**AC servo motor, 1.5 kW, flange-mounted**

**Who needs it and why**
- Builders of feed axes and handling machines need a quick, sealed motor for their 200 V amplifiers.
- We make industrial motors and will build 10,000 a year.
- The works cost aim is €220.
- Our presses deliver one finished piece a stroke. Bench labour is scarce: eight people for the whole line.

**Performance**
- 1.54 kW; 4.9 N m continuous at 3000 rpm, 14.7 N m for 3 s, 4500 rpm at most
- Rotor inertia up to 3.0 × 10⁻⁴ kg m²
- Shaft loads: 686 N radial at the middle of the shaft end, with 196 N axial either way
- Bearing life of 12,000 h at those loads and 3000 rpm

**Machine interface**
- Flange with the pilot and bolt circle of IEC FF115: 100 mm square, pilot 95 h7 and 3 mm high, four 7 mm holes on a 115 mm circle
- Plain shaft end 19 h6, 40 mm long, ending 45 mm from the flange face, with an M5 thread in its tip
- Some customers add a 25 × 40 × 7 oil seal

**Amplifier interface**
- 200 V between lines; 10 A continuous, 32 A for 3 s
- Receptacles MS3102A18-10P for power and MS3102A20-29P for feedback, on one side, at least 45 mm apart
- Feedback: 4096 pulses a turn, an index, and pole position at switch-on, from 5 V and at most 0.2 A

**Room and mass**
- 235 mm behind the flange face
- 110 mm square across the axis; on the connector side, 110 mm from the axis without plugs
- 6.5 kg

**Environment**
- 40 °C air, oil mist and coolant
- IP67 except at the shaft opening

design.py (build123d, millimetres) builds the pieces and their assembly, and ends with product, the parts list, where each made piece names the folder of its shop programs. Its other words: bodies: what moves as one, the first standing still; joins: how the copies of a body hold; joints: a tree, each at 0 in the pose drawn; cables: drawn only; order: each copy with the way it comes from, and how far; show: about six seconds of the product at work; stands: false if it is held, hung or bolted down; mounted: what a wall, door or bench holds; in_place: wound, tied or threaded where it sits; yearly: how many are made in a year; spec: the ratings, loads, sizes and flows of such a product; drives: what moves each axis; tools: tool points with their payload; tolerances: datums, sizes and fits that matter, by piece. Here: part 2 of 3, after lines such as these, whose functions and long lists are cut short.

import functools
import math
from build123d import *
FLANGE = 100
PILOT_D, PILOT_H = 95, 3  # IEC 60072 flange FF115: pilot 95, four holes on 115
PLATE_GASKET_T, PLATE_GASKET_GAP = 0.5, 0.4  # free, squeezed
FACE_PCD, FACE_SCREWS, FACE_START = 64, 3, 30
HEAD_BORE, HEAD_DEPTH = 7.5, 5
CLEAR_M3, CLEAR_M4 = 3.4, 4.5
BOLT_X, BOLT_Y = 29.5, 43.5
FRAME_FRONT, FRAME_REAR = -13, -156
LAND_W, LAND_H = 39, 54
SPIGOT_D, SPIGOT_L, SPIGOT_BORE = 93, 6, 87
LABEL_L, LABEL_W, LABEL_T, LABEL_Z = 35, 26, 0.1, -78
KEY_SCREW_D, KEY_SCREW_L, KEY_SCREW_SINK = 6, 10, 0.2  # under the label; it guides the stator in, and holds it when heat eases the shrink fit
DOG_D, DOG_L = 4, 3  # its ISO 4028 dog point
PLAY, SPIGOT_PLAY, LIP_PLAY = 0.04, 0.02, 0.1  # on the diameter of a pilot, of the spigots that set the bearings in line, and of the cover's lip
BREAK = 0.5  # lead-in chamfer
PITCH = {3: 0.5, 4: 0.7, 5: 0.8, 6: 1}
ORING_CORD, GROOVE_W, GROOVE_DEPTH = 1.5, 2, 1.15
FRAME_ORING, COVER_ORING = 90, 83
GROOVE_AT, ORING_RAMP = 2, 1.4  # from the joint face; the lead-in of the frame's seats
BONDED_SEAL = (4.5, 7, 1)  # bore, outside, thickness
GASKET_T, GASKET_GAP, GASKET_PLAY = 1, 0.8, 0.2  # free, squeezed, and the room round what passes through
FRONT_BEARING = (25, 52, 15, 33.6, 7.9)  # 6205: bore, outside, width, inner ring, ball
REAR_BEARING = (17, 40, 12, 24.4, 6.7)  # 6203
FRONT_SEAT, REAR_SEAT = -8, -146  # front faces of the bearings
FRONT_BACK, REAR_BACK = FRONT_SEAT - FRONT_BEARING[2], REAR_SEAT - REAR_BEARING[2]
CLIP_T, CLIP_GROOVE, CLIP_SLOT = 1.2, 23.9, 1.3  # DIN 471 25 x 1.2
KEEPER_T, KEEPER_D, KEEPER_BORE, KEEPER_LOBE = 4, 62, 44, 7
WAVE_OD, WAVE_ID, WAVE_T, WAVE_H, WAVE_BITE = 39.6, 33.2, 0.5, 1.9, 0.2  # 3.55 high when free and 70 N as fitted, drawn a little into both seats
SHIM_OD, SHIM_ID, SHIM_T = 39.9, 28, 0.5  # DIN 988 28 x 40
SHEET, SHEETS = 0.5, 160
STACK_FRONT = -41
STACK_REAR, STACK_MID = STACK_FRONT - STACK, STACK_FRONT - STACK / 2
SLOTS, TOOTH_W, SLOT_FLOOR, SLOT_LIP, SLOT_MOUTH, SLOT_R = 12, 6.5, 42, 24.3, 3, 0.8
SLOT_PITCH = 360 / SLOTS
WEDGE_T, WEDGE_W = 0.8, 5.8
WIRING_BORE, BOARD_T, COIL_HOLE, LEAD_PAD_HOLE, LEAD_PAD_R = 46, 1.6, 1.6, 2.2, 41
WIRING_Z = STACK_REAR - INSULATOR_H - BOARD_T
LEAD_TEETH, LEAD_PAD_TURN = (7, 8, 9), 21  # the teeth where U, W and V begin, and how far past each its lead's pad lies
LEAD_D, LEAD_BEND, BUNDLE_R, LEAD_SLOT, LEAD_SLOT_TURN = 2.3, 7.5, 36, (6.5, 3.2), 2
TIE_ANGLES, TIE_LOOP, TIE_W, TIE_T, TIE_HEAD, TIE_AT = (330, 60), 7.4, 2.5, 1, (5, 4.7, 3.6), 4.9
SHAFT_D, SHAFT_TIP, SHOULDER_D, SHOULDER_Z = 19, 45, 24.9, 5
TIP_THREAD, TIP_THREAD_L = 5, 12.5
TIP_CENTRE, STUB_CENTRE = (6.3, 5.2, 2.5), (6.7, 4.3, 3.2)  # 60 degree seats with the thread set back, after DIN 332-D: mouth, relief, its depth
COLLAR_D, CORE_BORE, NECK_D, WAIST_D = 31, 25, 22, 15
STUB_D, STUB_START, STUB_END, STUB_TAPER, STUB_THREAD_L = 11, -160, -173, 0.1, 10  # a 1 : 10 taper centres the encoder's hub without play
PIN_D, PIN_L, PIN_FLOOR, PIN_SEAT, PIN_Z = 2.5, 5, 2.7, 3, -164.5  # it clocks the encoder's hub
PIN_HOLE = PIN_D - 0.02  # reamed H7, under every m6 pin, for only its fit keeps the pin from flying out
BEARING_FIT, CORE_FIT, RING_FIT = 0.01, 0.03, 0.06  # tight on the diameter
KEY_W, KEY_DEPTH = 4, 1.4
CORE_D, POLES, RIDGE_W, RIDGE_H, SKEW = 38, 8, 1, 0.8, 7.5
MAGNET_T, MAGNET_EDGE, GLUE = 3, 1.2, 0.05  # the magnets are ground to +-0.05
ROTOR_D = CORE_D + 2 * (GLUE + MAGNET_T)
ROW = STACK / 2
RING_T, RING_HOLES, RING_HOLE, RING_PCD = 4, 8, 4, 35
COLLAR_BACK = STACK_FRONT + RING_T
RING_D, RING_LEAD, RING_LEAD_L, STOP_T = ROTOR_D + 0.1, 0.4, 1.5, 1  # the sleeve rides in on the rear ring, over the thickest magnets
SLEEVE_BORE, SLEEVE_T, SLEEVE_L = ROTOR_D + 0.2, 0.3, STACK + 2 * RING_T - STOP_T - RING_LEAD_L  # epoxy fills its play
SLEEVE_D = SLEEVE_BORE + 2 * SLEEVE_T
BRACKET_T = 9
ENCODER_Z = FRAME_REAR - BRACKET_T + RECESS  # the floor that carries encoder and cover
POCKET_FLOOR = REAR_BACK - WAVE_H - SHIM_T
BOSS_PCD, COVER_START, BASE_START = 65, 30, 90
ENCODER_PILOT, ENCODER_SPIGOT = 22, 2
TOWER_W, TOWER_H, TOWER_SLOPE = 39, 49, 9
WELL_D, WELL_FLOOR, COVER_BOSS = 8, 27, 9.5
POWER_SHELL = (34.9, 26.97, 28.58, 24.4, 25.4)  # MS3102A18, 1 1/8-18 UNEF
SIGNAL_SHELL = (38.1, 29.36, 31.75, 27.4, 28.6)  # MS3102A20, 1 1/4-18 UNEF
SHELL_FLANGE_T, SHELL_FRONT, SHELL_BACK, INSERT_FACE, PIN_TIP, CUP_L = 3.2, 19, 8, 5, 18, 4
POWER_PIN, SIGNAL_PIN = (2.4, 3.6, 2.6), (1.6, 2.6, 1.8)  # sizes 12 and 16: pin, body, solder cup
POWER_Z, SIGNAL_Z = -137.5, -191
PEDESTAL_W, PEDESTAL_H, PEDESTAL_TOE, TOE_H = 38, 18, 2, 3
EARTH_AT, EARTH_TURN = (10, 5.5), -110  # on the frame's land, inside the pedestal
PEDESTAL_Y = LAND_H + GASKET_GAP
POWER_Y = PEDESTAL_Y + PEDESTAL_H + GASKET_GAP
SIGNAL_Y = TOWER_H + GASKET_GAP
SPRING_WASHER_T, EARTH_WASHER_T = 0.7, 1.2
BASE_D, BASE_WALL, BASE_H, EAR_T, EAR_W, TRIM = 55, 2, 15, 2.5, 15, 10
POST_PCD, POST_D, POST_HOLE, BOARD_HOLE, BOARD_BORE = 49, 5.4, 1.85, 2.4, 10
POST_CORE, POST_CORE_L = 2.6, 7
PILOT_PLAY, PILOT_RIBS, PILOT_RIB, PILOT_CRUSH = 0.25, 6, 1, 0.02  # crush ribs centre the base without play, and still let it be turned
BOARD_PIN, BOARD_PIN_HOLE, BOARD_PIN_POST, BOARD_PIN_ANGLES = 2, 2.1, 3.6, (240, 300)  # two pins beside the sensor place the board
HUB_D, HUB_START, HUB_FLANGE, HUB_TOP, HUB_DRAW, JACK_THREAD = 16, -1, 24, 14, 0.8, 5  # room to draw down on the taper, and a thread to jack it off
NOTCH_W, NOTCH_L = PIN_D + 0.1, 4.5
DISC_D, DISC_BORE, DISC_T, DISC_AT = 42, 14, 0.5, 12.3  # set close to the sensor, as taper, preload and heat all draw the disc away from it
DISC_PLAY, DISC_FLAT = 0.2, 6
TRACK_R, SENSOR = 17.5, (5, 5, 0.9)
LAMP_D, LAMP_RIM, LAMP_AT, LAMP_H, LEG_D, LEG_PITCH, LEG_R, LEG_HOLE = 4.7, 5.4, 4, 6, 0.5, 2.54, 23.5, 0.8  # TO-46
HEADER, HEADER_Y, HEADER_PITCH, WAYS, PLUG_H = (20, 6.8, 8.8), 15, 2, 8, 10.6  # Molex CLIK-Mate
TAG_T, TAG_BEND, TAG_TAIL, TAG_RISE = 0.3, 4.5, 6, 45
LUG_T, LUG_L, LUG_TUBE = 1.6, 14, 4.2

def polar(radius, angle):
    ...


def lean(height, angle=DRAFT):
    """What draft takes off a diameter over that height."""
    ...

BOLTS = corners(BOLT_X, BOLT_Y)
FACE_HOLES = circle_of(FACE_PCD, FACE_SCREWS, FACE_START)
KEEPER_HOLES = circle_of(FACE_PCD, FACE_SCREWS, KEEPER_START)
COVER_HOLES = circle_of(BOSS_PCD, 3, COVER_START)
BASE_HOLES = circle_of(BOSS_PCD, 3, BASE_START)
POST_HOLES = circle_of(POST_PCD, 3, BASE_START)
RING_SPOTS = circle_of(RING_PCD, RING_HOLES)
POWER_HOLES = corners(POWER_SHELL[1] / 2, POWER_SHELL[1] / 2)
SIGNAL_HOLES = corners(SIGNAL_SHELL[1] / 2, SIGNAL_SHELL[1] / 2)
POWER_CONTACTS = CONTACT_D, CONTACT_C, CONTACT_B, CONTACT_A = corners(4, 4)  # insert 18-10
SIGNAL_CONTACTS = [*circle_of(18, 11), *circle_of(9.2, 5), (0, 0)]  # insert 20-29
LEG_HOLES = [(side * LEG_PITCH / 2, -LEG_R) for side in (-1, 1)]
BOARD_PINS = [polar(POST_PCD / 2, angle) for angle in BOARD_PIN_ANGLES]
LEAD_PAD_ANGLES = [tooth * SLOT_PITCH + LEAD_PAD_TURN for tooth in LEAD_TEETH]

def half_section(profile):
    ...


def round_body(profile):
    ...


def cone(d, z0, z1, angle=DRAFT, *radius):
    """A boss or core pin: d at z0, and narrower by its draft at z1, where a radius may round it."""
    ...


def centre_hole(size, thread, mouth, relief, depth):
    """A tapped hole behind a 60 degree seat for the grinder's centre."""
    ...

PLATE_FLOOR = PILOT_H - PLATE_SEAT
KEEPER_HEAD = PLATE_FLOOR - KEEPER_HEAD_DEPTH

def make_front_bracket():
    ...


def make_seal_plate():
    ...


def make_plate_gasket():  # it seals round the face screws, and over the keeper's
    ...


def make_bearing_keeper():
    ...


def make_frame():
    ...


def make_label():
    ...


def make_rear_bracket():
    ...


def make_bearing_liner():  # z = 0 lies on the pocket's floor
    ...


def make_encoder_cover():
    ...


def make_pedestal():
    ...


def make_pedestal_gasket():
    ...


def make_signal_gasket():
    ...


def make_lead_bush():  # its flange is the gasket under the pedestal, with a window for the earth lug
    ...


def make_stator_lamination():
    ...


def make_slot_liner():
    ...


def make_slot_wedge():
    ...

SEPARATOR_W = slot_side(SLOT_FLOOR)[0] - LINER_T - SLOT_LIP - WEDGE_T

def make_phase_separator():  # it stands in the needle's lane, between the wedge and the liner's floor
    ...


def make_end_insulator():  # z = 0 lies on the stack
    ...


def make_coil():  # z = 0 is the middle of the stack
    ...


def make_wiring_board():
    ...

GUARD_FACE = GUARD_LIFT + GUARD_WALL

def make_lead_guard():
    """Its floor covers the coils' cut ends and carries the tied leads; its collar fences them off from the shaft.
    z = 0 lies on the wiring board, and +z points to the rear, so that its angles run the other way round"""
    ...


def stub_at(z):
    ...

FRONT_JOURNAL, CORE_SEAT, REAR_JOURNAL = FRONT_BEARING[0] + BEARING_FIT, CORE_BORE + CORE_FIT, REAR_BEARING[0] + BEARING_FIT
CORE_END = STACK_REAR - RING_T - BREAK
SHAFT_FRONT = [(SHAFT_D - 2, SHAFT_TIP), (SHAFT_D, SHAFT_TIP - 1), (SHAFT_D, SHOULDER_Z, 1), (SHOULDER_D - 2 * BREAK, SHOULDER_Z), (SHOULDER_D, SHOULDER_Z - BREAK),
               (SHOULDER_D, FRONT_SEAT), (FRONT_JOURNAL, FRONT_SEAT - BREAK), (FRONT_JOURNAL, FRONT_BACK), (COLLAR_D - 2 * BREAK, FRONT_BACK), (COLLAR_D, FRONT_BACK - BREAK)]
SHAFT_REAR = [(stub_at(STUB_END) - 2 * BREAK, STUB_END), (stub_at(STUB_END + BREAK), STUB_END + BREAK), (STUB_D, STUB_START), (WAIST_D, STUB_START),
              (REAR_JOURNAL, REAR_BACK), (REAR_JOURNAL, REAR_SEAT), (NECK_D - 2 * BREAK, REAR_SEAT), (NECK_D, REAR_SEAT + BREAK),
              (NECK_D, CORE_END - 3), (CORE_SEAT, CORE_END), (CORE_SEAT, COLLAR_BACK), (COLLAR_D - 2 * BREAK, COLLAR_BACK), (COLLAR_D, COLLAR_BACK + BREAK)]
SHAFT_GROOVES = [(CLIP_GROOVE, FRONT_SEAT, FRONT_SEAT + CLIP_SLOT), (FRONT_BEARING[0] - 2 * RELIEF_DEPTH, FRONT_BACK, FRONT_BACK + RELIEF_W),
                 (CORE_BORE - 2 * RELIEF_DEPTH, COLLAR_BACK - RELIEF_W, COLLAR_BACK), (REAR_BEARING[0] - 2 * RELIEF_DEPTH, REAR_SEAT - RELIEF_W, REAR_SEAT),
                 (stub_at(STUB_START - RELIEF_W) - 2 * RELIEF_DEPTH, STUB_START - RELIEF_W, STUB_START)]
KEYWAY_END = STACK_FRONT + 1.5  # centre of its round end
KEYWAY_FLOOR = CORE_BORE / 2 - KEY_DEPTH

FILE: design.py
def make_shaft():
    with BuildPart() as shaft:
        add(round_body(SHAFT_FRONT + SHAFT_REAR[::-1]))
        for d, start, end in SHAFT_GROOVES:
            revolve(half_section([(d, start), (d, end), (COLLAR_D, end), (COLLAR_D, start)]), Axis.Z, mode=Mode.SUBTRACT)
        with BuildSketch(Plane.YZ.offset(KEYWAY_FLOOR)):  # it runs out at the rear
            SlotCenterPoint((0, CORE_END), (0, KEYWAY_END), KEY_W)
        extrude(amount=KEY_DEPTH + 0.2, mode=Mode.SUBTRACT)
        with Locations((0, 0, SHAFT_TIP)):
            add(centre_hole(TIP_THREAD, TIP_THREAD_L, *TIP_CENTRE), mode=Mode.SUBTRACT)
        with Locations(Location((0, 0, STUB_END), (180, 0, 0))):
            add(centre_hole(4, STUB_THREAD_L, *STUB_CENTRE), mode=Mode.SUBTRACT)
        with BuildSketch(Plane.YZ.offset(PIN_FLOOR)):
            with Locations((0, PIN_Z)):
                Circle(PIN_HOLE / 2)
        extrude(amount=PIN_L, mode=Mode.SUBTRACT)
    return shaft.part


def rotor_outline():
    """The core's rim with the ridges between the magnets; a pole lies half the skew off the key."""
    with BuildSketch() as rim:
        Circle(CORE_D / 2)
        with PolarLocations(CORE_D / 2, POLES, SKEW / 2 + 180 / POLES):
            RectangleRounded(2 * RIDGE_H, RIDGE_W, 0.25)
    return rim.sketch


def rotor_bore():
    with BuildSketch() as bore:
        Circle(CORE_BORE / 2)
        with Locations((KEYWAY_FLOOR + 0.2, 0)):
            RectangleRounded(2 * KEY_DEPTH, KEY_W - 0.1, 0.3, align=(Align.MIN, Align.CENTER), mode=Mode.SUBTRACT)
    return bore.sketch


def make_rotor_lamination():  # the rear row is stacked face down, which offsets its poles
    with BuildPart() as lamination:
        with BuildSketch():
            add(rotor_outline())
            add(rotor_bore(), mode=Mode.SUBTRACT)
        extrude(amount=SHEET)
    return lamination.part


def make_magnet():
    root = CORE_D / 2 + GLUE
    half = 180 / POLES - math.degrees((RIDGE_W / 2 + 0.08) / root)
    with BuildPart() as magnet:
        with BuildSketch():
            with BuildLine():
                ThreePointArc(polar(root, -half), (root, 0), polar(root, half))
                Line(polar(root, half), polar(root + MAGNET_EDGE, half))
                ThreePointArc(polar(root + MAGNET_EDGE, half), (ROTOR_D / 2, 0), polar(root + MAGNET_EDGE, -half))
                Line(polar(root + MAGNET_EDGE, -half), polar(root, -half))
            make_face()
        extrude(amount=ROW / 2 - 0.1, both=True)
    return magnet.part


RING_BORE = CORE_SEAT - RING_FIT
RING_INSIDE = [(RING_BORE + 0.6, RING_T), (RING_BORE, RING_T - 0.3), (RING_BORE, 0.3), (RING_BORE + 0.6, 0)]
RING_NOSE = [(RING_D - 2 * RING_LEAD, RING_T), (RING_D, RING_T - RING_LEAD_L)]
BALANCE_RING, STOP_RING = [*RING_NOSE, (RING_D, 0)], [*RING_NOSE, (RING_D, STOP_T), (SLEEVE_D, STOP_T), (SLEEVE_D, 0)]


def end_ring(outside):
    """Its holes take the balancing putty. +z points to the rear, where the sleeve comes from."""
    with BuildPart() as ring:
        revolve(half_section(outside + RING_INSIDE[::-1]), Axis.Z)
        with Locations(*RING_SPOTS):
            Hole(RING_HOLE / 2)
    return ring.part


def make_balance_ring():
    return end_ring(BALANCE_RING)


def make_stop_ring():  # the sleeve stops on its flange
    return end_ring(STOP_RING)


def tube(bore, outside, length):
    with BuildPart() as piece:
        with BuildSketch():
            Circle(outside / 2)
            Circle(bore / 2, mode=Mode.SUBTRACT)
        extrude(amount=length)
    return piece.part


def make_rotor_sleeve():
    return tube(SLEEVE_BORE, SLEEVE_D, SLEEVE_L)


# ---- encoder; z = 0 is its floor, and +z points to the rear

HUB_FLOOR, DISC_PILOT = ENCODER_Z - STUB_END + HUB_DRAW, DISC_BORE - DISC_PLAY
HUB_OUTSIDE = [(HUB_D - 0.6, HUB_START), (HUB_D, HUB_START + 0.3), (HUB_D, DISC_AT - 2, 0.4), (HUB_FLANGE, DISC_AT - 2), (HUB_FLANGE, DISC_AT),
               (DISC_PILOT, DISC_AT), (DISC_PILOT, HUB_TOP - 0.3), (DISC_PILOT - 0.6, HUB_TOP)]
HUB_INSIDE = [(stub_at(ENCODER_Z - HUB_START) + 2 * BREAK, HUB_START), *((stub_at(ENCODER_Z - z), z) for z in (HUB_START + BREAK, HUB_FLOOR)),
              (JACK_THREAD, HUB_FLOOR), (JACK_THREAD, HUB_TOP)]
HUB_FLAT, NOTCH_END = DISC_FLAT - DISC_PLAY / 2, HUB_START + NOTCH_L - NOTCH_W / 2
LEG_AT = 1.2


def make_encoder_hub():  # its steel grows as the glass and the shaft do, within 2 millionths a kelvin
    with BuildPart() as hub:
        revolve(half_section(HUB_OUTSIDE + HUB_INSIDE[::-1]), Axis.Z)
        with BuildSketch(Plane.YZ):  # the notch for the drive pin
            SlotCenterPoint((0, HUB_START), (0, NOTCH_END), NOTCH_W)
        extrude(amount=-HUB_D, mode=Mode.SUBTRACT)
        with Locations((-HUB_FLAT, 0, DISC_AT)):  # the flat for the disc, in line with the notch
            Box(HUB_D, HUB_D, HUB_TOP, align=(Align.MAX, Align.CENTER, Align.MIN), mode=Mode.SUBTRACT)
    return hub.part


def make_encoder_base():
    inner, taper = BASE_D - 2 * BASE_WALL, lean(BASE_H, 0.8)
    with BuildPart() as base:
        pilot, bore = ENCODER_PILOT - PILOT_PLAY, HUB_D + 2
        revolve(half_section([(pilot - 0.8, -ENCODER_SPIGOT), (pilot, 0.4 - ENCODER_SPIGOT), (pilot, 0), (BASE_D, 0), (BASE_D - taper, BASE_H), (inner, BASE_H),
                              (inner - taper, BASE_WALL, 0.8), (bore + 0.2, BASE_WALL), (bore, -ENCODER_SPIGOT)]), Axis.Z)
        with PolarLocations((ENCODER_PILOT - PILOT_RIB) / 2 + PILOT_CRUSH, PILOT_RIBS):
            add(round_body([(PILOT_RIB, 0), (PILOT_RIB, -ENCODER_SPIGOT / 2), (PILOT_RIB / 2, BREAK - ENCODER_SPIGOT)]))
        with BuildSketch():  # ears, with slots to set the commutation
            with PolarLocations(BOSS_PCD / 2 - 1, 3, BASE_START):
                RectangleRounded(11, EAR_W, 2)
            with PolarLocations(0, 3, BASE_START):
                SlotArc(CenterArc((0, 0), BOSS_PCD / 2, -TRIM / 2, TRIM, mode=Mode.PRIVATE), CLEAR_M3, mode=Mode.SUBTRACT)
        extrude(amount=EAR_T)
        with Locations(*POST_HOLES):
            add(cone(POST_D, BASE_WALL, BASE_H, 0.8))
            add(round_body([(POST_HOLE + 0.5, BASE_H), (POST_HOLE, BASE_H - 0.4), (POST_HOLE - 0.1, BASE_H - 6.5)]), mode=Mode.SUBTRACT)
            add(cone(POST_CORE, 0, POST_CORE_L), mode=Mode.SUBTRACT)
        with Locations(*BOARD_PINS):
            add(cone(BOARD_PIN_POST, BASE_WALL, BASE_H, 0.8))
            add(round_body([(BOARD_PIN, BASE_H), (BOARD_PIN, BASE_H + BOARD_T), (BOARD_PIN - 0.6, BASE_H + BOARD_T + BREAK)]))
        with Locations((0, -TRACK_R)):  # the lamp's socket
            add(cone(LAMP_RIM + 3, BASE_WALL, LAMP_AT + LAMP_H, 1))
            add(round_body([(LAMP_RIM + 0.3, 0), (LAMP_RIM + 0.15, LAMP_AT + 0.4), (LAMP_D + 0.15, LAMP_AT + 0.4), (LAMP_D + 0.05, LAMP_AT + LAMP_H)]), mode=Mode.SUBTRACT)
        with BuildSketch():  # the way of the lamp's legs
            with Locations((0, -TRACK_R)):
                Rectangle(LEG_PITCH + 1.5, LEG_R - TRACK_R + 0.8, align=(Align.CENTER, Align.MAX))
        extrude(amount=LAMP_AT - 1, mode=Mode.SUBTRACT)
    return base.part


def make_encoder_board():
    with BuildPart() as board:
        with BuildSketch():
            Circle(BASE_D / 2)
            Circle(BOARD_BORE / 2, mode=Mode.SUBTRACT)
            with Locations(*POST_HOLES):
                Circle(BOARD_HOLE / 2, mode=Mode.SUBTRACT)
            with Locations(*BOARD_PINS):
                Circle(BOARD_PIN_HOLE / 2, mode=Mode.SUBTRACT)
            with Locations(*LEG_HOLES):
                Circle(LEG_HOLE / 2, mode=Mode.SUBTRACT)
        extrude(amount=BOARD_T)
    return board.part


# ---- bought parts

def block(length, width, height):
    with BuildPart() as piece:
        Box(length, width, height, align=(Align.CENTER, Align.CENTER, Align.MIN))
    return piece.part


def make_code_disc():
    with BuildPart() as disc:
        with BuildSketch():
            Circle(DISC_D / 2)
            Circle(DISC_BORE / 2, mode=Mode.SUBTRACT)
            with Locations((-DISC_FLAT, 0)):
                Rectangle(DISC_BORE / 4, DISC_BORE, align=(Align.MAX, Align.CENTER))
        extrude(amount=DISC_T)
    return disc.part


def make_photodiode_array():
    return block(*SENSOR)


def make_lamp():
    """Its legs are formed to pass the disc's rim and end in the board."""
    reach = LEG_R - TRACK_R
    with BuildPart() as lamp:
        add(round_body([(LAMP_RIM, LAMP_AT), (LAMP_RIM, LAMP_AT + 0.4), (LAMP_D, LAMP_AT + 0.4), (LAMP_D, LAMP_AT + LAMP_H, 1.8)]))
        for x, _ in LEG_HOLES:
            with BuildLine() as leg:
                FilletPolyline((x, 0, LAMP_AT), (x, 0, LEG_AT), (x, -reach, LEG_AT), (x, -reach, BASE_H + BOARD_T + 1), radius=0.8)
            with BuildSketch(Plane(origin=(x, 0, LAMP_AT))):
                Circle(LEG_D / 2)
            sweep(path=leg.wire())
    return lamp.part


PLUG, PLUG_GRIP = (HEADER[0] - 2.2, HEADER[1] - 1.4), 0.04


def make_header():
    with BuildPart() as header:
        add(block(*HEADER))
        with Locations((0, 0, 2)):
            add(block(*PLUG, HEADER[2]), mode=Mode.SUBTRACT)
            with Locations((0, -HEADER[1] / 2)):  # keyway
                add(block(HEADER[0] / 2, 2, HEADER[2]), mode=Mode.SUBTRACT)
    return header.part


def make_plug():
    with BuildPart() as plug:
        with Locations((0, 0, 2)):
            add(block(PLUG[0] + PLUG_GRIP, PLUG[1], PLUG_H - 2))
            with Locations((0, -PLUG[1] / 2)):  # key
                add(block(HEADER[0] / 2 - 0.2, 1.4, PLUG_H - 2))
        with Locations((0, 0, PLUG_H)):
            with GridLocations(HEADER_PITCH, 0, WAYS, 1):
                Hole(0.65, 2)
    return plug.part


def receptacle_shell(sizes, holes):
    flange, _, thread, bore, rear = sizes
    top, root = SHELL_FLANGE_T + SHELL_FRONT, thread - 1.7
    with BuildPart() as shell:
        with BuildSketch():
            RectangleRounded(flange, flange, 3.5)
        extrude(amount=SHELL_FLANGE_T)
        add(round_body([(rear, -SHELL_BACK), (rear, 1), (root, 1), (root, SHELL_FLANGE_T + 1), (thread, SHELL_FLANGE_T + 1.8), (thread, top - 2.6), (root, top - 1.6), (root, top - 0.4), (root - 0.8, top)]))
        add(round_body([(bore - 2, -SHELL_BACK), (bore - 2, INSERT_FACE), (bore, INSERT_FACE), (bore, top - 0.4), (bore + 0.6, top)]), mode=Mode.SUBTRACT)
        with Locations((bore / 2, 0, INSERT_FACE)):  # polarising key
            add(block(2, 1.6, top - INSERT_FACE - 3))
        with Locations(*holes):
            Hole(3.2 / 2)
    return shell.part


def receptacle_insert(sizes, pin, places):
    with BuildPart() as insert:
        add(round_body([(sizes[3] - 2, -SHELL_BACK), (sizes[3] - 2, INSERT_FACE)]))
        with Locations(*places):
            Hole(pin[1] / 2)
    return insert.part


def contact(pin):
    tip, body, cup = pin
    end = -SHELL_BACK - CUP_L
    with BuildPart() as piece:
        add(round_body([(body, end), (body, INSERT_FACE), (tip, INSERT_FACE), (tip, PIN_TIP, 0.45 * tip)]))
        with Locations((0, 0, end)):
            Hole(cup / 2, CUP_L - 0.5)
    return piece.part


def inner_ring(sizes):
    bore, outside, width, land, ball = sizes
    with BuildPart() as ring:
        revolve(half_section([(bore + 0.6, 0), (land, 0), (land, width), (bore + 0.6, width), (bore, width - 0.3), (bore, 0.3)]), Axis.Z)
        with Locations((0, 0, width / 2)):
            Torus((bore + outside) / 4, ball / 2 + 0.05, mode=Mode.SUBTRACT)
    return ring.part


def outer_ring(sizes):
    bore, outside, width, land, ball = sizes
    lip, race = land + 0.4, bore + outside - land
    side = [(race, 1.3), (lip, 1.3), (lip, 0.3), (race + 2, 0.3), (race + 2, 0), (outside - 0.6, 0), (outside, 0.3)]
    with BuildPart() as ring:
        revolve(half_section(side + [(d, width - z) for d, z in reversed(side)]), Axis.Z)
        with Locations((0, 0, width / 2)):
            Torus((bore + outside) / 4, ball / 2)
    return ring.part


def make_circlip():
    inner, lug, back, gap, wide = CLIP_GROOVE / 2, 4.4, 3, 4.2, 4
    across = (gap + wide) / 2
    with BuildPart() as ring:
        with BuildSketch():
            with Locations((0, 0.2 * back)):
                Circle(inner + 0.8 * back)
            with Locations((-across, -0.6 * inner), (across, -0.6 * inner)):
                Rectangle(wide, inner + lug, align=(Align.CENTER, Align.MAX))
            Circle(inner + lug, mode=Mode.INTERSECT)
            Circle(inner, mode=Mode.SUBTRACT)
            Rectangle(gap, inner + 2 * lug, align=(Align.CENTER, Align.MAX), mode=Mode.SUBTRACT)
            down = math.sqrt((inner + lug - 2) ** 2 - across**2)
            with Locations((-across, -down), (across, -down)):
                Circle(1, mode=Mode.SUBTRACT)  # for the pliers
        extrude(amount=CLIP_T)
    return ring.part


def parallel_pin(d, length):
    """ISO 2338, m6."""
    return round_body([(0.8 * d, 0), (d, 0.1 * d), (d, length - 0.1 * d), (0.8 * d, length)])


def make_key_screw():
    """ISO 4028; z = 0 is its top."""
    shoulder = DOG_L - KEY_SCREW_L
    with BuildPart() as screw:
        add(round_body([(DOG_D - 0.6, -KEY_SCREW_L), (DOG_D, 0.3 - KEY_SCREW_L), (DOG_D, shoulder), (KEY_SCREW_D - 1, shoulder), (KEY_SCREW_D, shoulder + BREAK),
                        (KEY_SCREW_D, -BREAK), (KEY_SCREW_D - 1, 0)]))
        with BuildSketch():
            RegularPolygon(3 / 2, 6, major_radius=False)
        extrude(amount=-3.5, mode=Mode.SUBTRACT)
    return screw.part


def make_cable_tie():
    """Closed about y, with its tail cut off; the head lies toward -x and -z."""
    with BuildPart() as tie:
        with BuildSketch(Plane.XZ):
            for radius, mode in ((TIE_LOOP / 2 + TIE_T, Mode.ADD), (TIE_LOOP / 2, Mode.SUBTRACT)):
                Circle(radius, mode=mode)
                Rectangle(radius, radius, align=Align.MAX, mode=mode)
        extrude(amount=TIE_W / 2, both=True)
        with BuildSketch(Plane.XY.offset(-TIE_LOOP / 2)):
            with Locations((-(TIE_LOOP + TIE_T) / 2, 0)):
                RectangleRounded(*TIE_HEAD[:2], 1)
        extrude(amount=-TIE_HEAD[2])
    return tie.part


def make_wave_washer():
    wave = (WAVE_H - WAVE_T) / 2 + WAVE_BITE
    rims = [Edge.make_spline([(*polar(d / 2, a), wave + polar(wave, 3 * a)[0]) for a in range(0, 360, 10)], periodic=True) for d in (WAVE_ID, WAVE_OD)]
    with BuildPart() as washer:
        extrude(Face.make_surface_from_curves(*rims), amount=WAVE_T, dir=(0, 0, 1))
    return washer.part


def o_ring(bore):
    with BuildPart() as ring:
        Torus((bore + ORING_CORD) / 2, ORING_CORD / 2)
    return ring.part


def make_earth_lug():
    palm, barrel = 8, 7
    with BuildPart() as lug:
        with BuildSketch():
            Circle(palm / 2)
            Rectangle(palm / 2 + 0.1, palm, align=(Align.MIN, Align.CENTER))
            Circle(4.3 / 2, mode=Mode.SUBTRACT)
        extrude(amount=LUG_T)
        with BuildSketch(Plane.YZ.offset(palm / 2)):
            with Locations((0, LUG_T / 2)):
                RectangleRounded(palm, LUG_T, 0.3)
        with BuildSketch(Plane.YZ.offset(LUG_L - barrel)):
            with Locations((0, LUG_TUBE / 2)):
                RectangleRounded(LUG_TUBE, LUG_TUBE, LUG_TUBE / 2 - 0.02)
        loft()
        with BuildSketch(Plane.YZ.offset(LUG_L)):
            with Locations((0, LUG_TUBE / 2)):
                Circle(LUG_TUBE / 2)
                Circle(2.6 / 2, mode=Mode.SUBTRACT)
        extrude(amount=-barrel)
    return lug.part


def make_solder_tag():
    wide = 3
    with BuildPart() as tag:
        with BuildSketch():
            Circle(5.5 / 2)
            Rectangle(TAG_BEND, wide, align=(Align.MIN, Align.CENTER))
            Circle(3.2 / 2, mode=Mode.SUBTRACT)
        extrude(amount=TAG_T)
        with BuildSketch(Location((TAG_BEND, 0, 0), (0, -TAG_RISE, 0))):
            Rectangle(TAG_TAIL, wide, align=(Align.MIN, Align.CENTER))
            with Locations((TAG_TAIL, 0)):
                Circle(wide / 2)
                Circle(1.4 / 2, mode=Mode.SUBTRACT)
        extrude(amount=TAG_T)
    return tag.part


def cap_screw(length, washer=0):
    """ISO 4762, M4; z = 0 is the underside of its head, or of a captive spring washer."""
    tip, top = washer - length, washer + 4
    with BuildPart() as screw:
        add(round_body([(3.1, tip), (4, tip + 0.48), (4, 0), (7, 0), (7, top - 0.4), (6.3, top)]))
        with BuildSketch(Plane.XY.offset(top)):
            RegularPolygon(3 / 2, 6, major_radius=False)
        extrude(amount=-2.2, mode=Mode.SUBTRACT)
    return screw.part


def pan_screw(profile):
    """A cross-recessed screw; the profile ends at the top of its head."""
    crown, top = profile[-1]
    with BuildPart() as screw:
        add(round_body(profile))
        with BuildSketch(Plane.XY.offset(top)):
            Rectangle(0.9 * crown, 0.2 * crown)
            Rectangle(0.2 * crown, 0.9 * crown)
        extrude(amount=-0.45 * crown, mode=Mode.SUBTRACT)
    return screw.part


def washer_screw(length):
    """ISO 7045, M3, with a captive spring washer; z = 0 is the washer's underside."""
    tip, head = SPRING_WASHER_T - length, SPRING_WASHER_T
    return pan_screw([(2.3, tip), (3, tip + 0.36), (3, 0), (5.5, 0), (5.5, head - 0.15), (5.1, head), (5.6, head + 0.15), (5.6, head + 1.8, 1), (3.2, head + 2.4)])


def make_board_screw():
    return pan_screw([(0.4, -6.5), (2.2, -4.74), (2.2, 0), (4.2, 0), (4.2, 1.06), (2.8, 1.83)])


# ---- placing: the shaft points along +x, and the motor lies on the floor

MOTOR = Plane(origin=(0, 0, FLANGE / 2), x_dir=(0, 1, 0), z_dir=(1, 0, 0)).location


def forward(z, turn=0, at=(0, 0)):
    return MOTOR * Pos(*at, z) * Rot(0, 0, turn)


def rearward(z, turn=0, at=(0, 0)):
    return forward(z, turn, at) * Rot(0, 180, 0)


def on_top(z, height, at=(0, 0)):
    return Pos(z + at[0], at[1], FLANGE / 2 + height)


def world(x, y, z):
    return [z, x, FLANGE / 2 + y]


TEETH = [k * SLOT_PITCH for k in range(SLOTS)]
GAPS = [angle + SLOT_PITCH / 2 for angle in TEETH]
ROWS = [(STACK_FRONT - ROW / 2, SKEW / 2), (STACK_REAR + ROW / 2, -SKEW / 2)]
NORTH, SOUTH = ([forward(z, turn + k * 360 / POLES) for z, turn in ROWS for k in range(first, POLES, 2)] for first in (0, 1))
SQUEEZE, PLATE_SQUEEZE = (GASKET_T - GASKET_GAP) / 2, (PLATE_GASKET_T - PLATE_GASKET_GAP) / 2
BOARD_Z = ENCODER_Z - BASE_H - BOARD_T

if __name__ == "__main__":
    stator_lamination, rotor_lamination, coil, magnet = make_stator_lamination(), make_rotor_lamination(), make_coil(), make_magnet()
    liner, wedge, separator, insulator, tie = make_slot_liner(), make_slot_wedge(), make_phase_separator(), make_end_insulator(), make_cable_tie()
    power_contact, signal_contact, frame_seal, screw_seal = contact(POWER_PIN), contact(SIGNAL_PIN), o_ring(FRAME_ORING), tube(*BONDED_SEAL)
    m4x10, m4x12, m4x16, m4x35 = (cap_screw(length) for length in (10, 12, 16, 35))
    m3x10, m3x30, board_screw = washer_screw(10), washer_screw(30), make_board_screw()
    assembly = Compound(children=[
        forward(FRAME_REAR) * make_frame(),  # Frame-1
        forward(0) * make_front_bracket(),  # Front bracket-1
        forward(PLATE_FLOOR + PLATE_GASKET_GAP) * make_seal_plate(),  # Seal plate-1
        forward(PLATE_FLOOR - PLATE_SQUEEZE) * make_plate_gasket(),  # Plate gasket-1
        forward(FRONT_BACK - KEEPER_T) * make_bearing_keeper(),  # Bearing keeper-1
        forward(FRAME_REAR) * make_rear_bracket(),  # Rear bracket-1
        forward(POCKET_FLOOR) * make_bearing_liner(),  # Bearing liner-1
        rearward(ENCODER_Z) * make_encoder_cover(),  # Encoder cover-1
        on_top(POWER_Z, PEDESTAL_Y) * make_pedestal(),  # Pedestal-1
        on_top(POWER_Z, LAND_H - SQUEEZE) * make_lead_bush(),  # Lead bush-1
        on_top(LABEL_Z, LAND_H) * make_label(),  # Label-1
        on_top(POWER_Z, PEDESTAL_Y + PEDESTAL_H - SQUEEZE) * make_pedestal_gasket(),  # Pedestal gasket-1
        on_top(SIGNAL_Z, TOWER_H - SQUEEZE) * make_signal_gasket(),  # Signal gasket-1
        *[forward(STACK_FRONT - (k + 1) * SHEET) * stator_lamination for k in range(SHEETS)],  # Stator lamination
        on_top(LABEL_Z, LAND_H - KEY_SCREW_SINK) * make_key_screw(),  # Key screw-1
        forward(STACK_FRONT) * insulator,  # End insulator-1
        rearward(STACK_REAR) * insulator,  # End insulator-2
        *[forward(STACK_MID, angle) * liner for angle in GAPS],  # Slot liner
        *[forward(STACK_MID, angle) * Pos(SLOT_LIP, 0, 0) * Rot(0, 90, 0) * wedge for angle in GAPS],  # Slot wedge
        *[forward(STACK_MID, angle) * Pos(SLOT_LIP + WEDGE_T + SEPARATOR_W / 2, -WEDGE_T / 2, 0) * Rot(-90, 0, -90) * separator for angle in GAPS],  # Phase separator
        *[forward(STACK_MID, angle) * coil for angle in TEETH],  # Coil
        forward(WIRING_Z) * make_wiring_board(),  # Wiring board-1
        rearward(WIRING_Z) * make_lead_guard(),  # Lead guard-1
        *[forward(WIRING_Z - TIE_AT, angle + 180, polar(BUNDLE_R, angle)) * tie for angle in TIE_ANGLES],  # Cable tie
        forward(0) * make_shaft(),  # Shaft-1
        *[forward(STACK_FRONT - (k + 1) * SHEET) * rotor_lamination for k in range(SHEETS // 2)],  # Rotor lamination
        *[rearward(STACK_MID - k * SHEET, 180) * rotor_lamination for k in range(SHEETS // 2)],  # Rotor lamination
        *[place * magnet for place in NORTH],  # North magnet
        *[place * magnet for place in SOUTH],  # South magnet
        rearward(COLLAR_BACK) * make_stop_ring(),  # Stop ring-1
        rearward(STACK_REAR) * make_balance_ring(),  # Balance ring-1
        rearward(COLLAR_BACK - STOP_T) * make_rotor_sleeve(),  # Rotor sleeve-1
        forward(FRONT_BACK) * inner_ring(FRONT_BEARING),  # Front bearing inner ring-1
        forward(FRONT_BACK) * outer_ring(FRONT_BEARING),  # Front bearing outer ring-1
        forward(REAR_BACK) * inner_ring(REAR_BEARING),  # Rear bearing inner ring-1
        forward(REAR_BACK) * outer_ring(REAR_BEARING),  # Rear bearing outer ring-1
        forward(FRONT_SEAT) * make_circlip(),  # Circlip-1
        forward(PIN_Z, at=(PIN_SEAT, 0)) * Rot(0, 90, 0) * parallel_pin(PIN_D, PIN_L),  # Drive pin-1
        forward(REAR_BACK - WAVE_H - WAVE_BITE) * make_wave_washer(),  # Wave washer-1
        forward(POCKET_FLOOR) * tube(SHIM_ID, SHIM_OD, SHIM_T),  # Shim-1
        *[forward(z) * frame_seal for z in (FRAME_FRONT - GROOVE_AT - GROOVE_W / 2, FRAME_REAR + GROOVE_AT + GROOVE_W / 2)],  # Frame O-ring
        forward(ENCODER_Z + GROOVE_DEPTH / 2) * o_ring(COVER_ORING),  # Cover O-ring-1
        rearward(ENCODER_Z) * make_encoder_base(),  # Encoder base-1
        rearward(ENCODER_Z, at=(0, -TRACK_R)) * make_lamp(),  # Lamp-1
        rearward(ENCODER_Z) * make_encoder_hub(),  # Encoder hub-1
        rearward(ENCODER_Z - DISC_AT) * make_code_disc(),  # Code disc-1
        rearward(ENCODER_Z - BASE_H + SENSOR[2], at=(0, -TRACK_R)) * make_photodiode_array(),  # Photodiode array-1
        rearward(ENCODER_Z - BASE_H) * make_encoder_board(),  # Encoder board-1
        rearward(BOARD_Z, at=(0, HEADER_Y)) * make_header(),  # Header-1
        rearward(BOARD_Z, at=(0, HEADER_Y)) * make_plug(),  # Harness plug-1
        rearward(ENCODER_Z - EAR_T, 180, BASE_HOLES[0]) * make_solder_tag(),  # Solder tag-1
        on_top(POWER_Z, LAND_H, EARTH_AT) * Rot(0, 0, EARTH_TURN) * make_earth_lug(),  # Earth lug-1
        on_top(POWER_Z, POWER_Y) * receptacle_shell(POWER_SHELL, POWER_HOLES),  # Power receptacle shell-1
        on_top(POWER_Z, POWER_Y) * receptacle_insert(POWER_SHELL, POWER_PIN, POWER_CONTACTS),  # Power receptacle insert-1
        *[on_top(POWER_Z, POWER_Y, at) * power_contact for at in POWER_CONTACTS],  # Power contact
        on_top(SIGNAL_Z, SIGNAL_Y) * receptacle_shell(SIGNAL_SHELL, SIGNAL_HOLES),  # Signal receptacle shell-1

        on_top(SIGNAL_Z, SIGNAL_Y) * receptacle_insert(SIGNAL_SHELL, SIGNAL_PIN, SIGNAL_CONTACTS),  # Signal receptacle insert-1
        *[on_top(SIGNAL_Z, SIGNAL_Y, at) * signal_contact for at in SIGNAL_CONTACTS],  # Signal contact
        *[forward(PILOT_H - HEAD_DEPTH, at=at) * m4x10 for at in FACE_HOLES],  # Face screw
        *[forward(KEEPER_HEAD, at=at) * m4x16 for at in KEEPER_HOLES],  # Keeper screw
        *[forward(-HEAD_DEPTH, at=at) * m4x16 for at in BOLTS],  # Frame bolt
        *[rearward(FRAME_REAR - BRACKET_T, at=at) * m4x16 for at in BOLTS],  # Frame bolt
        *[rearward(ENCODER_Z - WELL_FLOOR, at=at) * screw_seal for at in COVER_HOLES],  # Screw seal
        *[rearward(ENCODER_Z - WELL_FLOOR - BONDED_SEAL[2], at=at) * m4x35 for at in COVER_HOLES],  # Cover screw
        rearward(ENCODER_Z - HUB_TOP) * m4x12,  # Hub screw-1
        on_top(POWER_Z, LAND_H + LUG_T, EARTH_AT) * cap_screw(10, EARTH_WASHER_T),  # Earth screw-1
        *[rearward(ENCODER_Z - EAR_T - tag, at=at) * m3x10 for at, tag in zip(BASE_HOLES, (TAG_T, 0, 0))],  # Base screw
        *[rearward(BOARD_Z, at=at) * board_screw for at in POST_HOLES],  # Board screw
        *[on_top(POWER_Z, POWER_Y + SHELL_FLANGE_T, at) * m3x30 for at in POWER_HOLES],  # Pedestal screw
        *[on_top(SIGNAL_Z, SIGNAL_Y + SHELL_FLANGE_T, at) * m3x10 for at in SIGNAL_HOLES],  # Receptacle screw
    ])


# ---- product

def copies(name, count, first=1):
    return [f"{name}-{k}" for k in range(first, first + count)]


def made(name, material, finish, **more):
    return {name: {"folder": name.lower().replace(" ", "_"), "material": material, "finish": finish, **more}}


def bought(name, material, finish, grams, **more):
    return {"bought": name, "material": material, "finish": finish, "grams": grams, **more}


def sems(length, grams, head="cross-recessed pan head", d=3, washer=SPRING_WASHER_T, finish="blackened steel"):
    thread = {"male": True, "d": d, "pitch": PITCH[d], "from": [0, 0, 0], "to": [0, 0, washer - length]}
    return bought(f"{head} screw M{d} x {length}, with captive spring washer", "steel", finish, grams, threads=[thread])


def put(names, way=None, travel=0):
    return {"put": [names] if isinstance(names, str) else names, **({"from": way, "travel": travel} if way else {})}


def wire(d, colour, *stations):
    """Each station is a place and a heading, in motor coordinates."""
    return {"d": d, "finish": f"{colour} plastic", "through": [["housing", world(*at), [way[2], way[0], way[1]]] for at, way in stations]}


def skin(d, z):
    """A point on a round face."""
    return [0, -d / 2, z]


def fit(d, z, size, **more):
    return {"at": skin(d, z), "size": size, **more}


def bracket_tolerances(face, way, *seats):
    """A bracket is measured from its joint face, its spigot and a bolt hole; the spigot has a land on each side of its groove."""
    lands = [fit(SPIGOT_D - SPIGOT_PLAY, face + way * along, "js6") for along in (GROOVE_AT / 2, SPIGOT_L - 2 * BREAK)]
    return {"datums": [skin((SPIGOT_D + FLANGE) / 2, face), lands[0]["at"], [BOLT_X + CLEAR_M4 / 2, BOLT_Y, face - way * BRACKET_T / 2]], "features": [*lands, *seats]}


UPWARD, DOWNWARD, BACKWARD = (0, 1, 0), (0, -1, 0), (0, 0, -1)
SIGNAL_D, SIGNAL_BEND = 1, 5
# the leads' lanes on the guard, as radius and z
INNER_LANE, OUTER_LANE, TOP_LANE = ((BUNDLE_R + across, WIRING_Z - GUARD_FACE - lift) for across, lift in ((-1.2, 1.45), (1.2, 1.45), (0, 3.7)))
SIGNAL_LOOP_Y, SIGNAL_LOOP_Z = -2, BOARD_Z - PLUG_H - SIGNAL_BEND - 1


def in_cup(place, z, height):
    return (place[1], height - SHELL_BACK - CUP_L + 1.5, z + place[0]), UPWARD


def around(radius, z, angle):
    """A station on a circle about the axis."""
    return (*polar(radius, angle), z), (*polar(1, angle + 90), 0)


def in_pedestal(along, across, height, heading, climb=0):
    """A station above the land, seen from above: it heads that way and climbs by that angle."""
    level, rise = polar(1, climb)
    return (across, LAND_H + height, POWER_Z + along), (polar(level, heading)[1], rise, polar(level, heading)[0])


def phase_lead(pad, lane, leave, colour, *rise):
    """From its pad through the guard, round to the top in its lane, and up through the bush. Until it is tied, the way round is the slack that lifts the receptacle for soldering."""
    turn = math.degrees(LEAD_BEND / LEAD_PAD_R)
    start = [((*polar(LEAD_PAD_R, pad), WIRING_Z + BOARD_T / 4), BACKWARD), around(LEAD_PAD_R - 0.2, WIRING_Z + BOARD_T / 4 - LEAD_BEND, pad + turn)]
    laid = [around(*lane, angle) for angle in range(round(pad + 2 * SLOT_PITCH - LEAD_PAD_TURN), 360 + TIE_ANGLES[1] + 1, 30)]
    return wire(LEAD_D, colour, *start, *laid, around(*lane, leave), *rise)


def signal_wire(way, place, colour, *start):
    """It hangs in a loop, which lets the cover be drawn back until the plug can be pulled."""
    x, far = (way - (WAYS - 1) / 2) * HEADER_PITCH, SIGNAL_LOOP_Z - 2 * SIGNAL_BEND
    start = start or [((x, HEADER_Y, BOARD_Z - PLUG_H + 1), BACKWARD)]
    return wire(SIGNAL_D, colour, *start, ((x, HEADER_Y - SIGNAL_BEND - 1, SIGNAL_LOOP_Z), DOWNWARD), ((x, SIGNAL_LOOP_Y, SIGNAL_LOOP_Z), DOWNWARD),
                ((x, SIGNAL_LOOP_Y - SIGNAL_BEND, SIGNAL_LOOP_Z - SIGNAL_BEND), BACKWARD), ((x, SIGNAL_LOOP_Y, far), UPWARD), ((x, HEADER_Y - SIGNAL_BEND, far), UPWARD),
                in_cup(place, SIGNAL_Z, SIGNAL_Y))


LUG_MOUTH = [at + reach for at, reach in zip(EARTH_AT, polar(LUG_L - 2, EARTH_TURN))]
TAG_REACH = polar(TAG_TAIL, TAG_RISE)
TAG_EYE = (TAG_BEND + TAG_REACH[0], BOSS_PCD / 2, ENCODER_Z - EAR_T - TAG_REACH[1] - TAG_T)
SIGNAL_COLOURS = ("blue", "white", "yellow", "grey", "orange", "violet", "black", "red")

FRONT, REAR, ABOVE = [1, 0, 0], [-1, 0, 0], [0, 0, 1]
STATOR_SHEETS, ROTOR_SHEETS = copies("Stator lamination", SHEETS), copies("Rotor lamination", SHEETS)
PACKS = {"front pack": ROTOR_SHEETS[:SHEETS // 2], "rear pack": ROTOR_SHEETS[SHEETS // 2:]}
COILS, LINERS, WEDGES, SEPARATORS = (copies(name, SLOTS) for name in ("Coil", "Slot liner", "Slot wedge", "Phase separator"))
RINGS, TIES = ["Stop ring-1", "Balance ring-1"], copies("Cable tie", len(TIE_ANGLES))
# each magnet with its angle
MAGNETS = [(f"{pole} magnet-{row * POLES // 2 + k + 1}", ROWS[row][1] + (2 * k + odd) * 360 / POLES)
           for row in (0, 1) for k in range(POLES // 2) for odd, pole in enumerate(("North", "South"))]
POWER_UNIT = ["Power receptacle shell-1", "Power receptacle insert-1", *copies("Power contact", len(POWER_CONTACTS))]
SIGNAL_UNIT = ["Signal receptacle shell-1", "Signal receptacle insert-1", *copies("Signal contact", len(SIGNAL_CONTACTS))]
POWER_NAME = "circular receptacle MS3102A18-10P, 4 pins, 23 A, 500 V"
SIGNAL_NAME = "circular receptacle MS3102A20-29P, 17 pins, 13 A"
BLACK = "#1f2224 paint"

product = {
    "name": "AC servo motor, 1.5 kW, 100 mm flange",
    "yearly": 10000,
    "pieces": {
        **made("Frame", "aluminium 6063-T6", BLACK),
        **made("Front bracket", "aluminium A380", "aluminium"),
        **made("Seal plate", "aluminium 6061-T6", "aluminium"),
        **made("Plate gasket", "rubber NBR", "black rubber"),
        **made("Bearing keeper", "structural steel S355", "zinc steel"),
        **made("Rear bracket", "aluminium A380", BLACK),
        **made("Bearing liner", "steel C45", "bright steel"),
        **made("Encoder cover", "aluminium A380", BLACK),
        **made("Pedestal", "aluminium A380", BLACK),
        **made("Lead bush", "rubber NBR", "black rubber"),
        **made("Label", "PET", "white plastic"),
        **made("Pedestal gasket", "rubber NBR", "black rubber"),
        **made("Signal gasket", "rubber NBR", "black rubber"),
        **made("Stator lamination", "electrical steel M400-50A", "grey steel"),
        **made("End insulator", "PPS-GF40", "black plastic"),
        **made("Slot liner", "PET", "#efe8d0 plastic"),
        **made("Slot wedge", "PET", "#efe8d0 plastic"),
        **made("Phase separator", "PET", "#efe8d0 plastic"),
        **made("Coil", "copper", "copper", flexible=True),
        **made("Wiring board", "FR4", "green"),
        **made("Lead guard", "PPS-GF40", "black plastic"),
        **made("Shaft", "steel C45", "ground steel"),
        **made("Rotor lamination", "electrical steel M400-50A", "grey steel"),
        **made("Stop ring", "aluminium 6061-T6", "aluminium"),
        **made("Balance ring", "aluminium 6061-T6", "aluminium"),
        **made("Rotor sleeve", "phenolic laminate", "#c9c58a plastic"),
        **made("Encoder base", "PPS-GF40", "black plastic"),
        **made("Encoder hub", "stainless steel 430", "stainless steel"),
        **made("Encoder board", "FR4", "green"),
        "North magnet": bought("sintered NdFeB arc magnet N48SH, 14 x 3 x 40, north outward", "neodymium", "nickel", 10.5),
        "South magnet": bought("sintered NdFeB arc magnet N48SH, 14 x 3 x 40, south outward", "neodymium", "nickel", 10.5),
        "Front bearing inner ring": {"bought": "BEARING 6205"},  # both bearings are sealed, with C3 clearance and motor grease
        "Front bearing outer ring": {"bought": "BEARING 6205"},
        "Rear bearing inner ring": {"bought": "BEARING 6203"},
        "Rear bearing outer ring": {"bought": "BEARING 6203"},
        "Circlip": bought("shaft circlip DIN 471 25 x 1.2, groove 23.9 x 1.3", "spring steel", "blackened spring steel", 1.8),
        "Drive pin": {"bought": f"ISO2338 {PIN_D}x{PIN_L}"},
        "Key screw": bought(f"socket set screw with dog point ISO 4028 M{KEY_SCREW_D} x {KEY_SCREW_L}", "steel", "blackened steel", 1.5,
                            threads=[{"male": True, "d": KEY_SCREW_D, "pitch": PITCH[KEY_SCREW_D], "from": [0, 0, 0], "to": [0, 0, DOG_L - KEY_SCREW_L]}]),
        "Cable tie": bought("cable tie 2.5 x 100, heat-stabilised nylon 4.6, 150 C", "PA6", "#d9cfae plastic", 0.2, flexible=True),
        "Wave washer": bought("wave spring washer for bearing 6203, 39.6 x 33.2 x 0.5, 70 N", "spring steel", "bright steel", 1.4, flexible=True),
        "Shim": bought("shim ring 28 x 40 x 0.5, steel, DIN 988", "steel", "bright steel", 2.5),
        "Screw seal": bought("bonded seal M4, 4.5 x 7 x 1, nitrile", "steel", "zinc steel", 0.12),
        "Frame O-ring": {"bought": f"ORING {FRAME_ORING}x{ORING_CORD}"},
        "Cover O-ring": {"bought": f"ORING {COVER_ORING}x{ORING_CORD}"},
        "Lamp": bought("point-source infrared LED 850 nm 20 mA, 125 C, TO-46 with collimating lens, formed legs", "kovar and glass", "gold", 0.3),
        "Code disc": bought("glass code disc 42 x 14 x 0.5 with a flat in its bore, 1024 lines, index and three pole tracks", "glass", "clear", 1.5),
        "Photodiode array": bought("phased-array encoder chip, A B Z and U V W outputs, 5 V, 120 C, leadless 5 x 5", "silicon and epoxy", "black plastic", 0.06),
        "Header": bought("header Molex CLIK-Mate 502443-0870, 8 ways, 3 A, 105 C", "PA6", "white plastic", 1),
        "Harness plug": bought("keyed plug Molex CLIK-Mate 502439-0800 with crimp contacts, 3 A, 105 C", "PA6", "white plastic", 0.6),
        "Solder tag": bought("solder tag M3, tail bent up 45 deg", "brass, tinned", "tinned", 0.1),
        "Earth lug": bought("bare ring terminal 2.5 mm2, M4", "copper, tinned", "tin", 1.2),
        "Power receptacle shell": bought(POWER_NAME, "aluminium", "#8b9383 paint", 22),
        "Power receptacle insert": bought(POWER_NAME, "bakelite", "#2c3438 plastic", 8),
        "Power contact": bought(POWER_NAME, "brass", "silver", 1.8),
        "Signal receptacle shell": bought(SIGNAL_NAME, "aluminium", "#4f4d3a paint", 26),
        "Signal receptacle insert": bought(SIGNAL_NAME, "bakelite", "#2c3438 plastic", 9),
        "Signal contact": bought(SIGNAL_NAME, "brass", "gold", 0.9),
        # face screws, keeper screws (1 N m), frame bolts, cover screws and hub screw have a patch of thread-locking adhesive
        "Face screw": {"bought": "ISO4762 M4x10"},
        "Keeper screw": {"bought": "ISO4762 M4x16"},
        "Frame bolt": {"bought": "ISO4762 M4x16"},
        "Cover screw": {"bought": "ISO4762 M4x35"},
        "Hub screw": {"bought": "ISO4762 M4x12"},
        "Earth screw": sems(10, 1.8, "socket cap", 4, EARTH_WASHER_T, "zinc steel"),
        "Board screw": {"bought": "TAPPING 2.2x6.5"},
        "Base screw": sems(10, 0.9),
        "Receptacle screw": sems(10, 0.9),
        "Pedestal screw": sems(30, 1.8),
    },
    "bodies": {
        "housing": ["Frame-1"],
        "rotor": ["Shaft-1", *ROTOR_SHEETS, *(name for name, _ in MAGNETS), *RINGS, "Rotor sleeve-1", "Circlip-1", "Drive pin-1",
                  "Front bearing inner ring-1", "Rear bearing inner ring-1", "Encoder hub-1", "Code disc-1", "Hub screw-1"],
    },
    "joins": [
        *[[a, b, "glue"] for a, b in zip(STATOR_SHEETS, STATOR_SHEETS[1:])],  # bonding varnish
        *[[sheet, "Frame-1", "press"] for sheet in STATOR_SHEETS],
        ["Key screw-1", "Frame-1", "glue"],  # set to depth with a compound that locks and seals its thread
        ["Bearing liner-1", "Rear bracket-1", "press"],
        ["End insulator-1", STATOR_SHEETS[0], "glue"], ["End insulator-2", STATOR_SHEETS[-1], "glue"],
        *[[lining, "End insulator-1", "glue"] for lining in LINERS],
        *[[strip, lining, "glue"] for strip, lining in zip(WEDGES, LINERS)],
        *[[strip, wedge, "glue"] for strip, wedge in zip(SEPARATORS, WEDGES)],
        *[[winding, lining, "glue"] for winding, lining in zip(COILS, LINERS)],
        *[[winding, "Wiring board-1", "solder"] for winding in COILS],
        ["Lead guard-1", "Wiring board-1", "glue"], *[[tie, "Lead guard-1", "tie"] for tie in TIES],
        *[[a, b, "glue"] for pack in PACKS.values() for a, b in zip(pack, pack[1:])],  # bonding varnish
        *[[sheet, "Shaft-1", "press"] for sheet in ROTOR_SHEETS],  # each pack is pressed on as one, and its key tabs carry the torque
        *[[piece, "Shaft-1", "press"] for piece in (*RINGS, "Front bearing inner ring-1", "Rear bearing inner ring-1")],
        *[[name, "Rotor sleeve-1", "glue"] for name, _ in MAGNETS],  # they are glued to the core first, and the same epoxy then bonds the sleeve
        *[["Rotor sleeve-1", piece, "glue"] for piece in RINGS],
        ["Circlip-1", "Shaft-1", "snap"], ["Drive pin-1", "Shaft-1", "press"],
        ["Code disc-1", "Encoder hub-1", "glue"], ["Lamp-1", "Encoder base-1", "glue"],
        *[[piece, "Encoder board-1", "solder"] for piece in ("Lamp-1", "Photodiode array-1", "Header-1")],
        *[[part, unit[1], "press"] for unit in (POWER_UNIT, SIGNAL_UNIT) for part in (unit[0], *unit[2:])],
        ["Label-1", "Frame-1", "glue"],
        ["Hub screw-1", "Shaft-1", "glue"],  # thread lock; the screw draws the hub onto its taper
        ["Harness plug-1", "Header-1", "press"],  # the plug's inner latch, which a finger undoes
    ],
    "joints": [{"name": "shaft", "type": "hinge", "on": "housing", "moves": "rotor", "at": world(0, 0, STACK_MID), "axis": FRONT}],
    # 96 turns a phase give 0.58 N m an ampere with hot magnets, 0.56 after losses: 8.7 A rated; the teeth begin to saturate, and the peak takes 29 A.
    "drives": [{"joint": "shaft", "by": ["Coil-1", "North magnet-1"], "rated": 4.9, "peak": 14.7, "speed": 4500 * 6, "brake": False}],
    "tools": [{"on": "Shaft-1", "at": world(0, 0, (SHOULDER_Z + SHAFT_TIP) / 2), "payload_kg": 70}],  # a motor has no payload; this is its permitted 686 N across the shaft
    # Motor rail: three phases of 200 V, 8.7 A rated and 29 A for 3 s, from the outside amplifier to contacts A, B and C of the power
    #   receptacle, which bear 23 A without a break; 2 mm2 leads to the wiring board, which joins four coils in series a phase, and the phases in a star.
    # Earth: contact D, 2 mm2, to a lug under a screw of its own on the frame's bare land. The pedestal's pads bond it and the receptacle to that land.
    # Encoder rail: 5 V, 0.15 A, from the amplifier to contacts H and G of the signal receptacle, and by the harness plug to the board;
    #   the board feeds the lamp, and drives the pairs A-B, C-D and E-F. Contact J earths the cable's screen at the solder tag.
    #   The pairs stay open until the rail has been good for 0.57 s, then give U, V and W for about 30 ms, and from then on A, B and the index.
    # There is no brake or fan. The amplifier has the fuses and the overload trip; the stop button is there, and drops its contactor.
    "cables": [
        phase_lead(LEAD_PAD_ANGLES[0], INNER_LANE, 80, "red", in_pedestal(-3.8, -1, -11, 0, 90), in_pedestal(-2.9, -0.9, -4.5, -15, 76), in_pedestal(-0.3, -1.7, 0.8, -28, 44),
                   in_cup(CONTACT_A, POWER_Z, POWER_Y)),
        phase_lead(LEAD_PAD_ANGLES[2], TOP_LANE, 84, "white", in_pedestal(-6.3, -3, -10.5, 0, 90), in_cup(CONTACT_B, POWER_Z, POWER_Y)),
        phase_lead(LEAD_PAD_ANGLES[1], OUTER_LANE, 76, "blue", in_pedestal(-4, 3, -10.3, 0, 90), in_cup(CONTACT_C, POWER_Z, POWER_Y)),
        # the earth lead's slack lies round the wall of the pedestal
        wire(LEAD_D, "green", *[in_pedestal(*at, LUG_TUBE / 2, heading) for at, heading in ((LUG_MOUTH, EARTH_TURN), ((-3, -12.4), 180), ((-12.8, -2), 90), ((-12.8, 1.5), 90), ((-2.1, 7.6), -30))],
             in_cup(CONTACT_D, POWER_Z, POWER_Y)),
        *[signal_wire(way, SIGNAL_CONTACTS[9 - way], colour) for way, colour in enumerate(SIGNAL_COLOURS)],
        signal_wire(WAYS + 1, SIGNAL_CONTACTS[1], "green", (TAG_EYE, BACKWARD)),
    ],
    "order": [
        {"group": "stator", "steps": [
            put(STATOR_SHEETS[0]), *[put(sheet, REAR, 5) for sheet in STATOR_SHEETS[1:]],
            put("End insulator-1", FRONT, 10), put("End insulator-2", REAR, 10), put(LINERS, REAR, 110),
            {"put": COILS, "in_place": "wound"}, put(WEDGES, REAR, 110), put(SEPARATORS, REAR, 110), put("Wiring board-1", REAR, 10), put("Lead guard-1", REAR, 10)]},
        *[{"group": name, "steps": [put(pack[0]), *[put(sheet, REAR, 5) for sheet in pack[1:]]]} for name, pack in PACKS.items()],
        {"group": "rotor", "steps": [
            put("Shaft-1"), put("Stop ring-1", REAR, 140), put("@front pack", REAR, 140), put("@rear pack", REAR, 100), put("Balance ring-1", REAR, 60),
            *[put(name, [0, *polar(1, angle)], 10) for name, angle in MAGNETS], put("Rotor sleeve-1", REAR, 140), put("Drive pin-1", [0, 1, 0], 10),
            put(["Rear bearing inner ring-1", "Rear bearing outer ring-1"], REAR, 35), put("Bearing keeper-1", FRONT, 80),
            put(["Front bearing inner ring-1", "Front bearing outer ring-1"], FRONT, 75), put("Circlip-1", FRONT, 60),
            put("Front bracket-1", FRONT, 75), put(copies("Keeper screw", FACE_SCREWS), FRONT, 35),
            put("Plate gasket-1", FRONT, 55), put("Seal plate-1", FRONT, 55), put(copies("Face screw", FACE_SCREWS), FRONT, 20), put("Frame O-ring-1", REAR, 165)]},
        {"group": "rear end", "steps": [
            put("Rear bracket-1"), put("Bearing liner-1", FRONT, 20), put("Shim-1", FRONT, 20), put("Wave washer-1", FRONT, 20), put("Frame O-ring-2", FRONT, 15)]},
        {"group": "lamp holder", "steps": [put("Encoder base-1"), put("Lamp-1", FRONT, 20)]},
        {"group": "disc", "steps": [put("Encoder hub-1"), put("Code disc-1", REAR, 5)]},
        {"group": "reader", "steps": [put("Encoder board-1"), put("Photodiode array-1", FRONT, 5), put("Header-1", REAR, 5)]},
        put("Frame-1"), put("Key screw-1", ABOVE, 15), put("@stator", REAR, 135),
        # the leads are led out, soldered, drawn back and tied while the frame is open and empty
        put("Lead bush-1", ABOVE, 15), put("Earth lug-1", ABOVE, 10), put("Earth screw-1", ABOVE, 15), put("Pedestal-1", ABOVE, 10), put("Pedestal gasket-1", ABOVE, 10),
        put(POWER_UNIT, ABOVE, 20), put(copies("Pedestal screw", 4), ABOVE, 50), {"put": TIES, "in_place": "tied"},
        put("@rotor", FRONT, 165), put(copies("Frame bolt", 4), FRONT, 25), put("@rear end", REAR, 35), put(copies("Frame bolt", 4, 5), REAR, 25),
        put("@lamp holder", REAR, 20), put("Solder tag-1", REAR, 20), put(copies("Base screw", 3), REAR, 30),
        put("@disc", REAR, 20), put("Hub screw-1", REAR, 20), put("@reader", REAR, 10), put(copies("Board screw", 3), REAR, 20), put("Harness plug-1", REAR, 10),
        put("Cover O-ring-1", REAR, 30), put("Encoder cover-1", REAR, 35), put(copies("Screw seal", 3), REAR, 30), put(copies("Cover screw", 3), REAR, 65),
        put("Signal gasket-1", ABOVE, 10), put(SIGNAL_UNIT, ABOVE, 20), put(copies("Receptacle screw", 4), ABOVE, 30), put("Label-1", ABOVE, 5),
    ],
    "show": [{"move": {"shaft": 90}, "seconds": 0.6}, {"move": {"shaft": 180}, "seconds": 0.6}, {"move": {"shaft": 270}, "seconds": 0.6},
             {"move": {"shaft": -90}, "seconds": 1.2}, {"move": {"shaft": 1350}, "seconds": 2.4, "steady": True}, {"move": {"shaft": 1440}, "seconds": 0.6}],
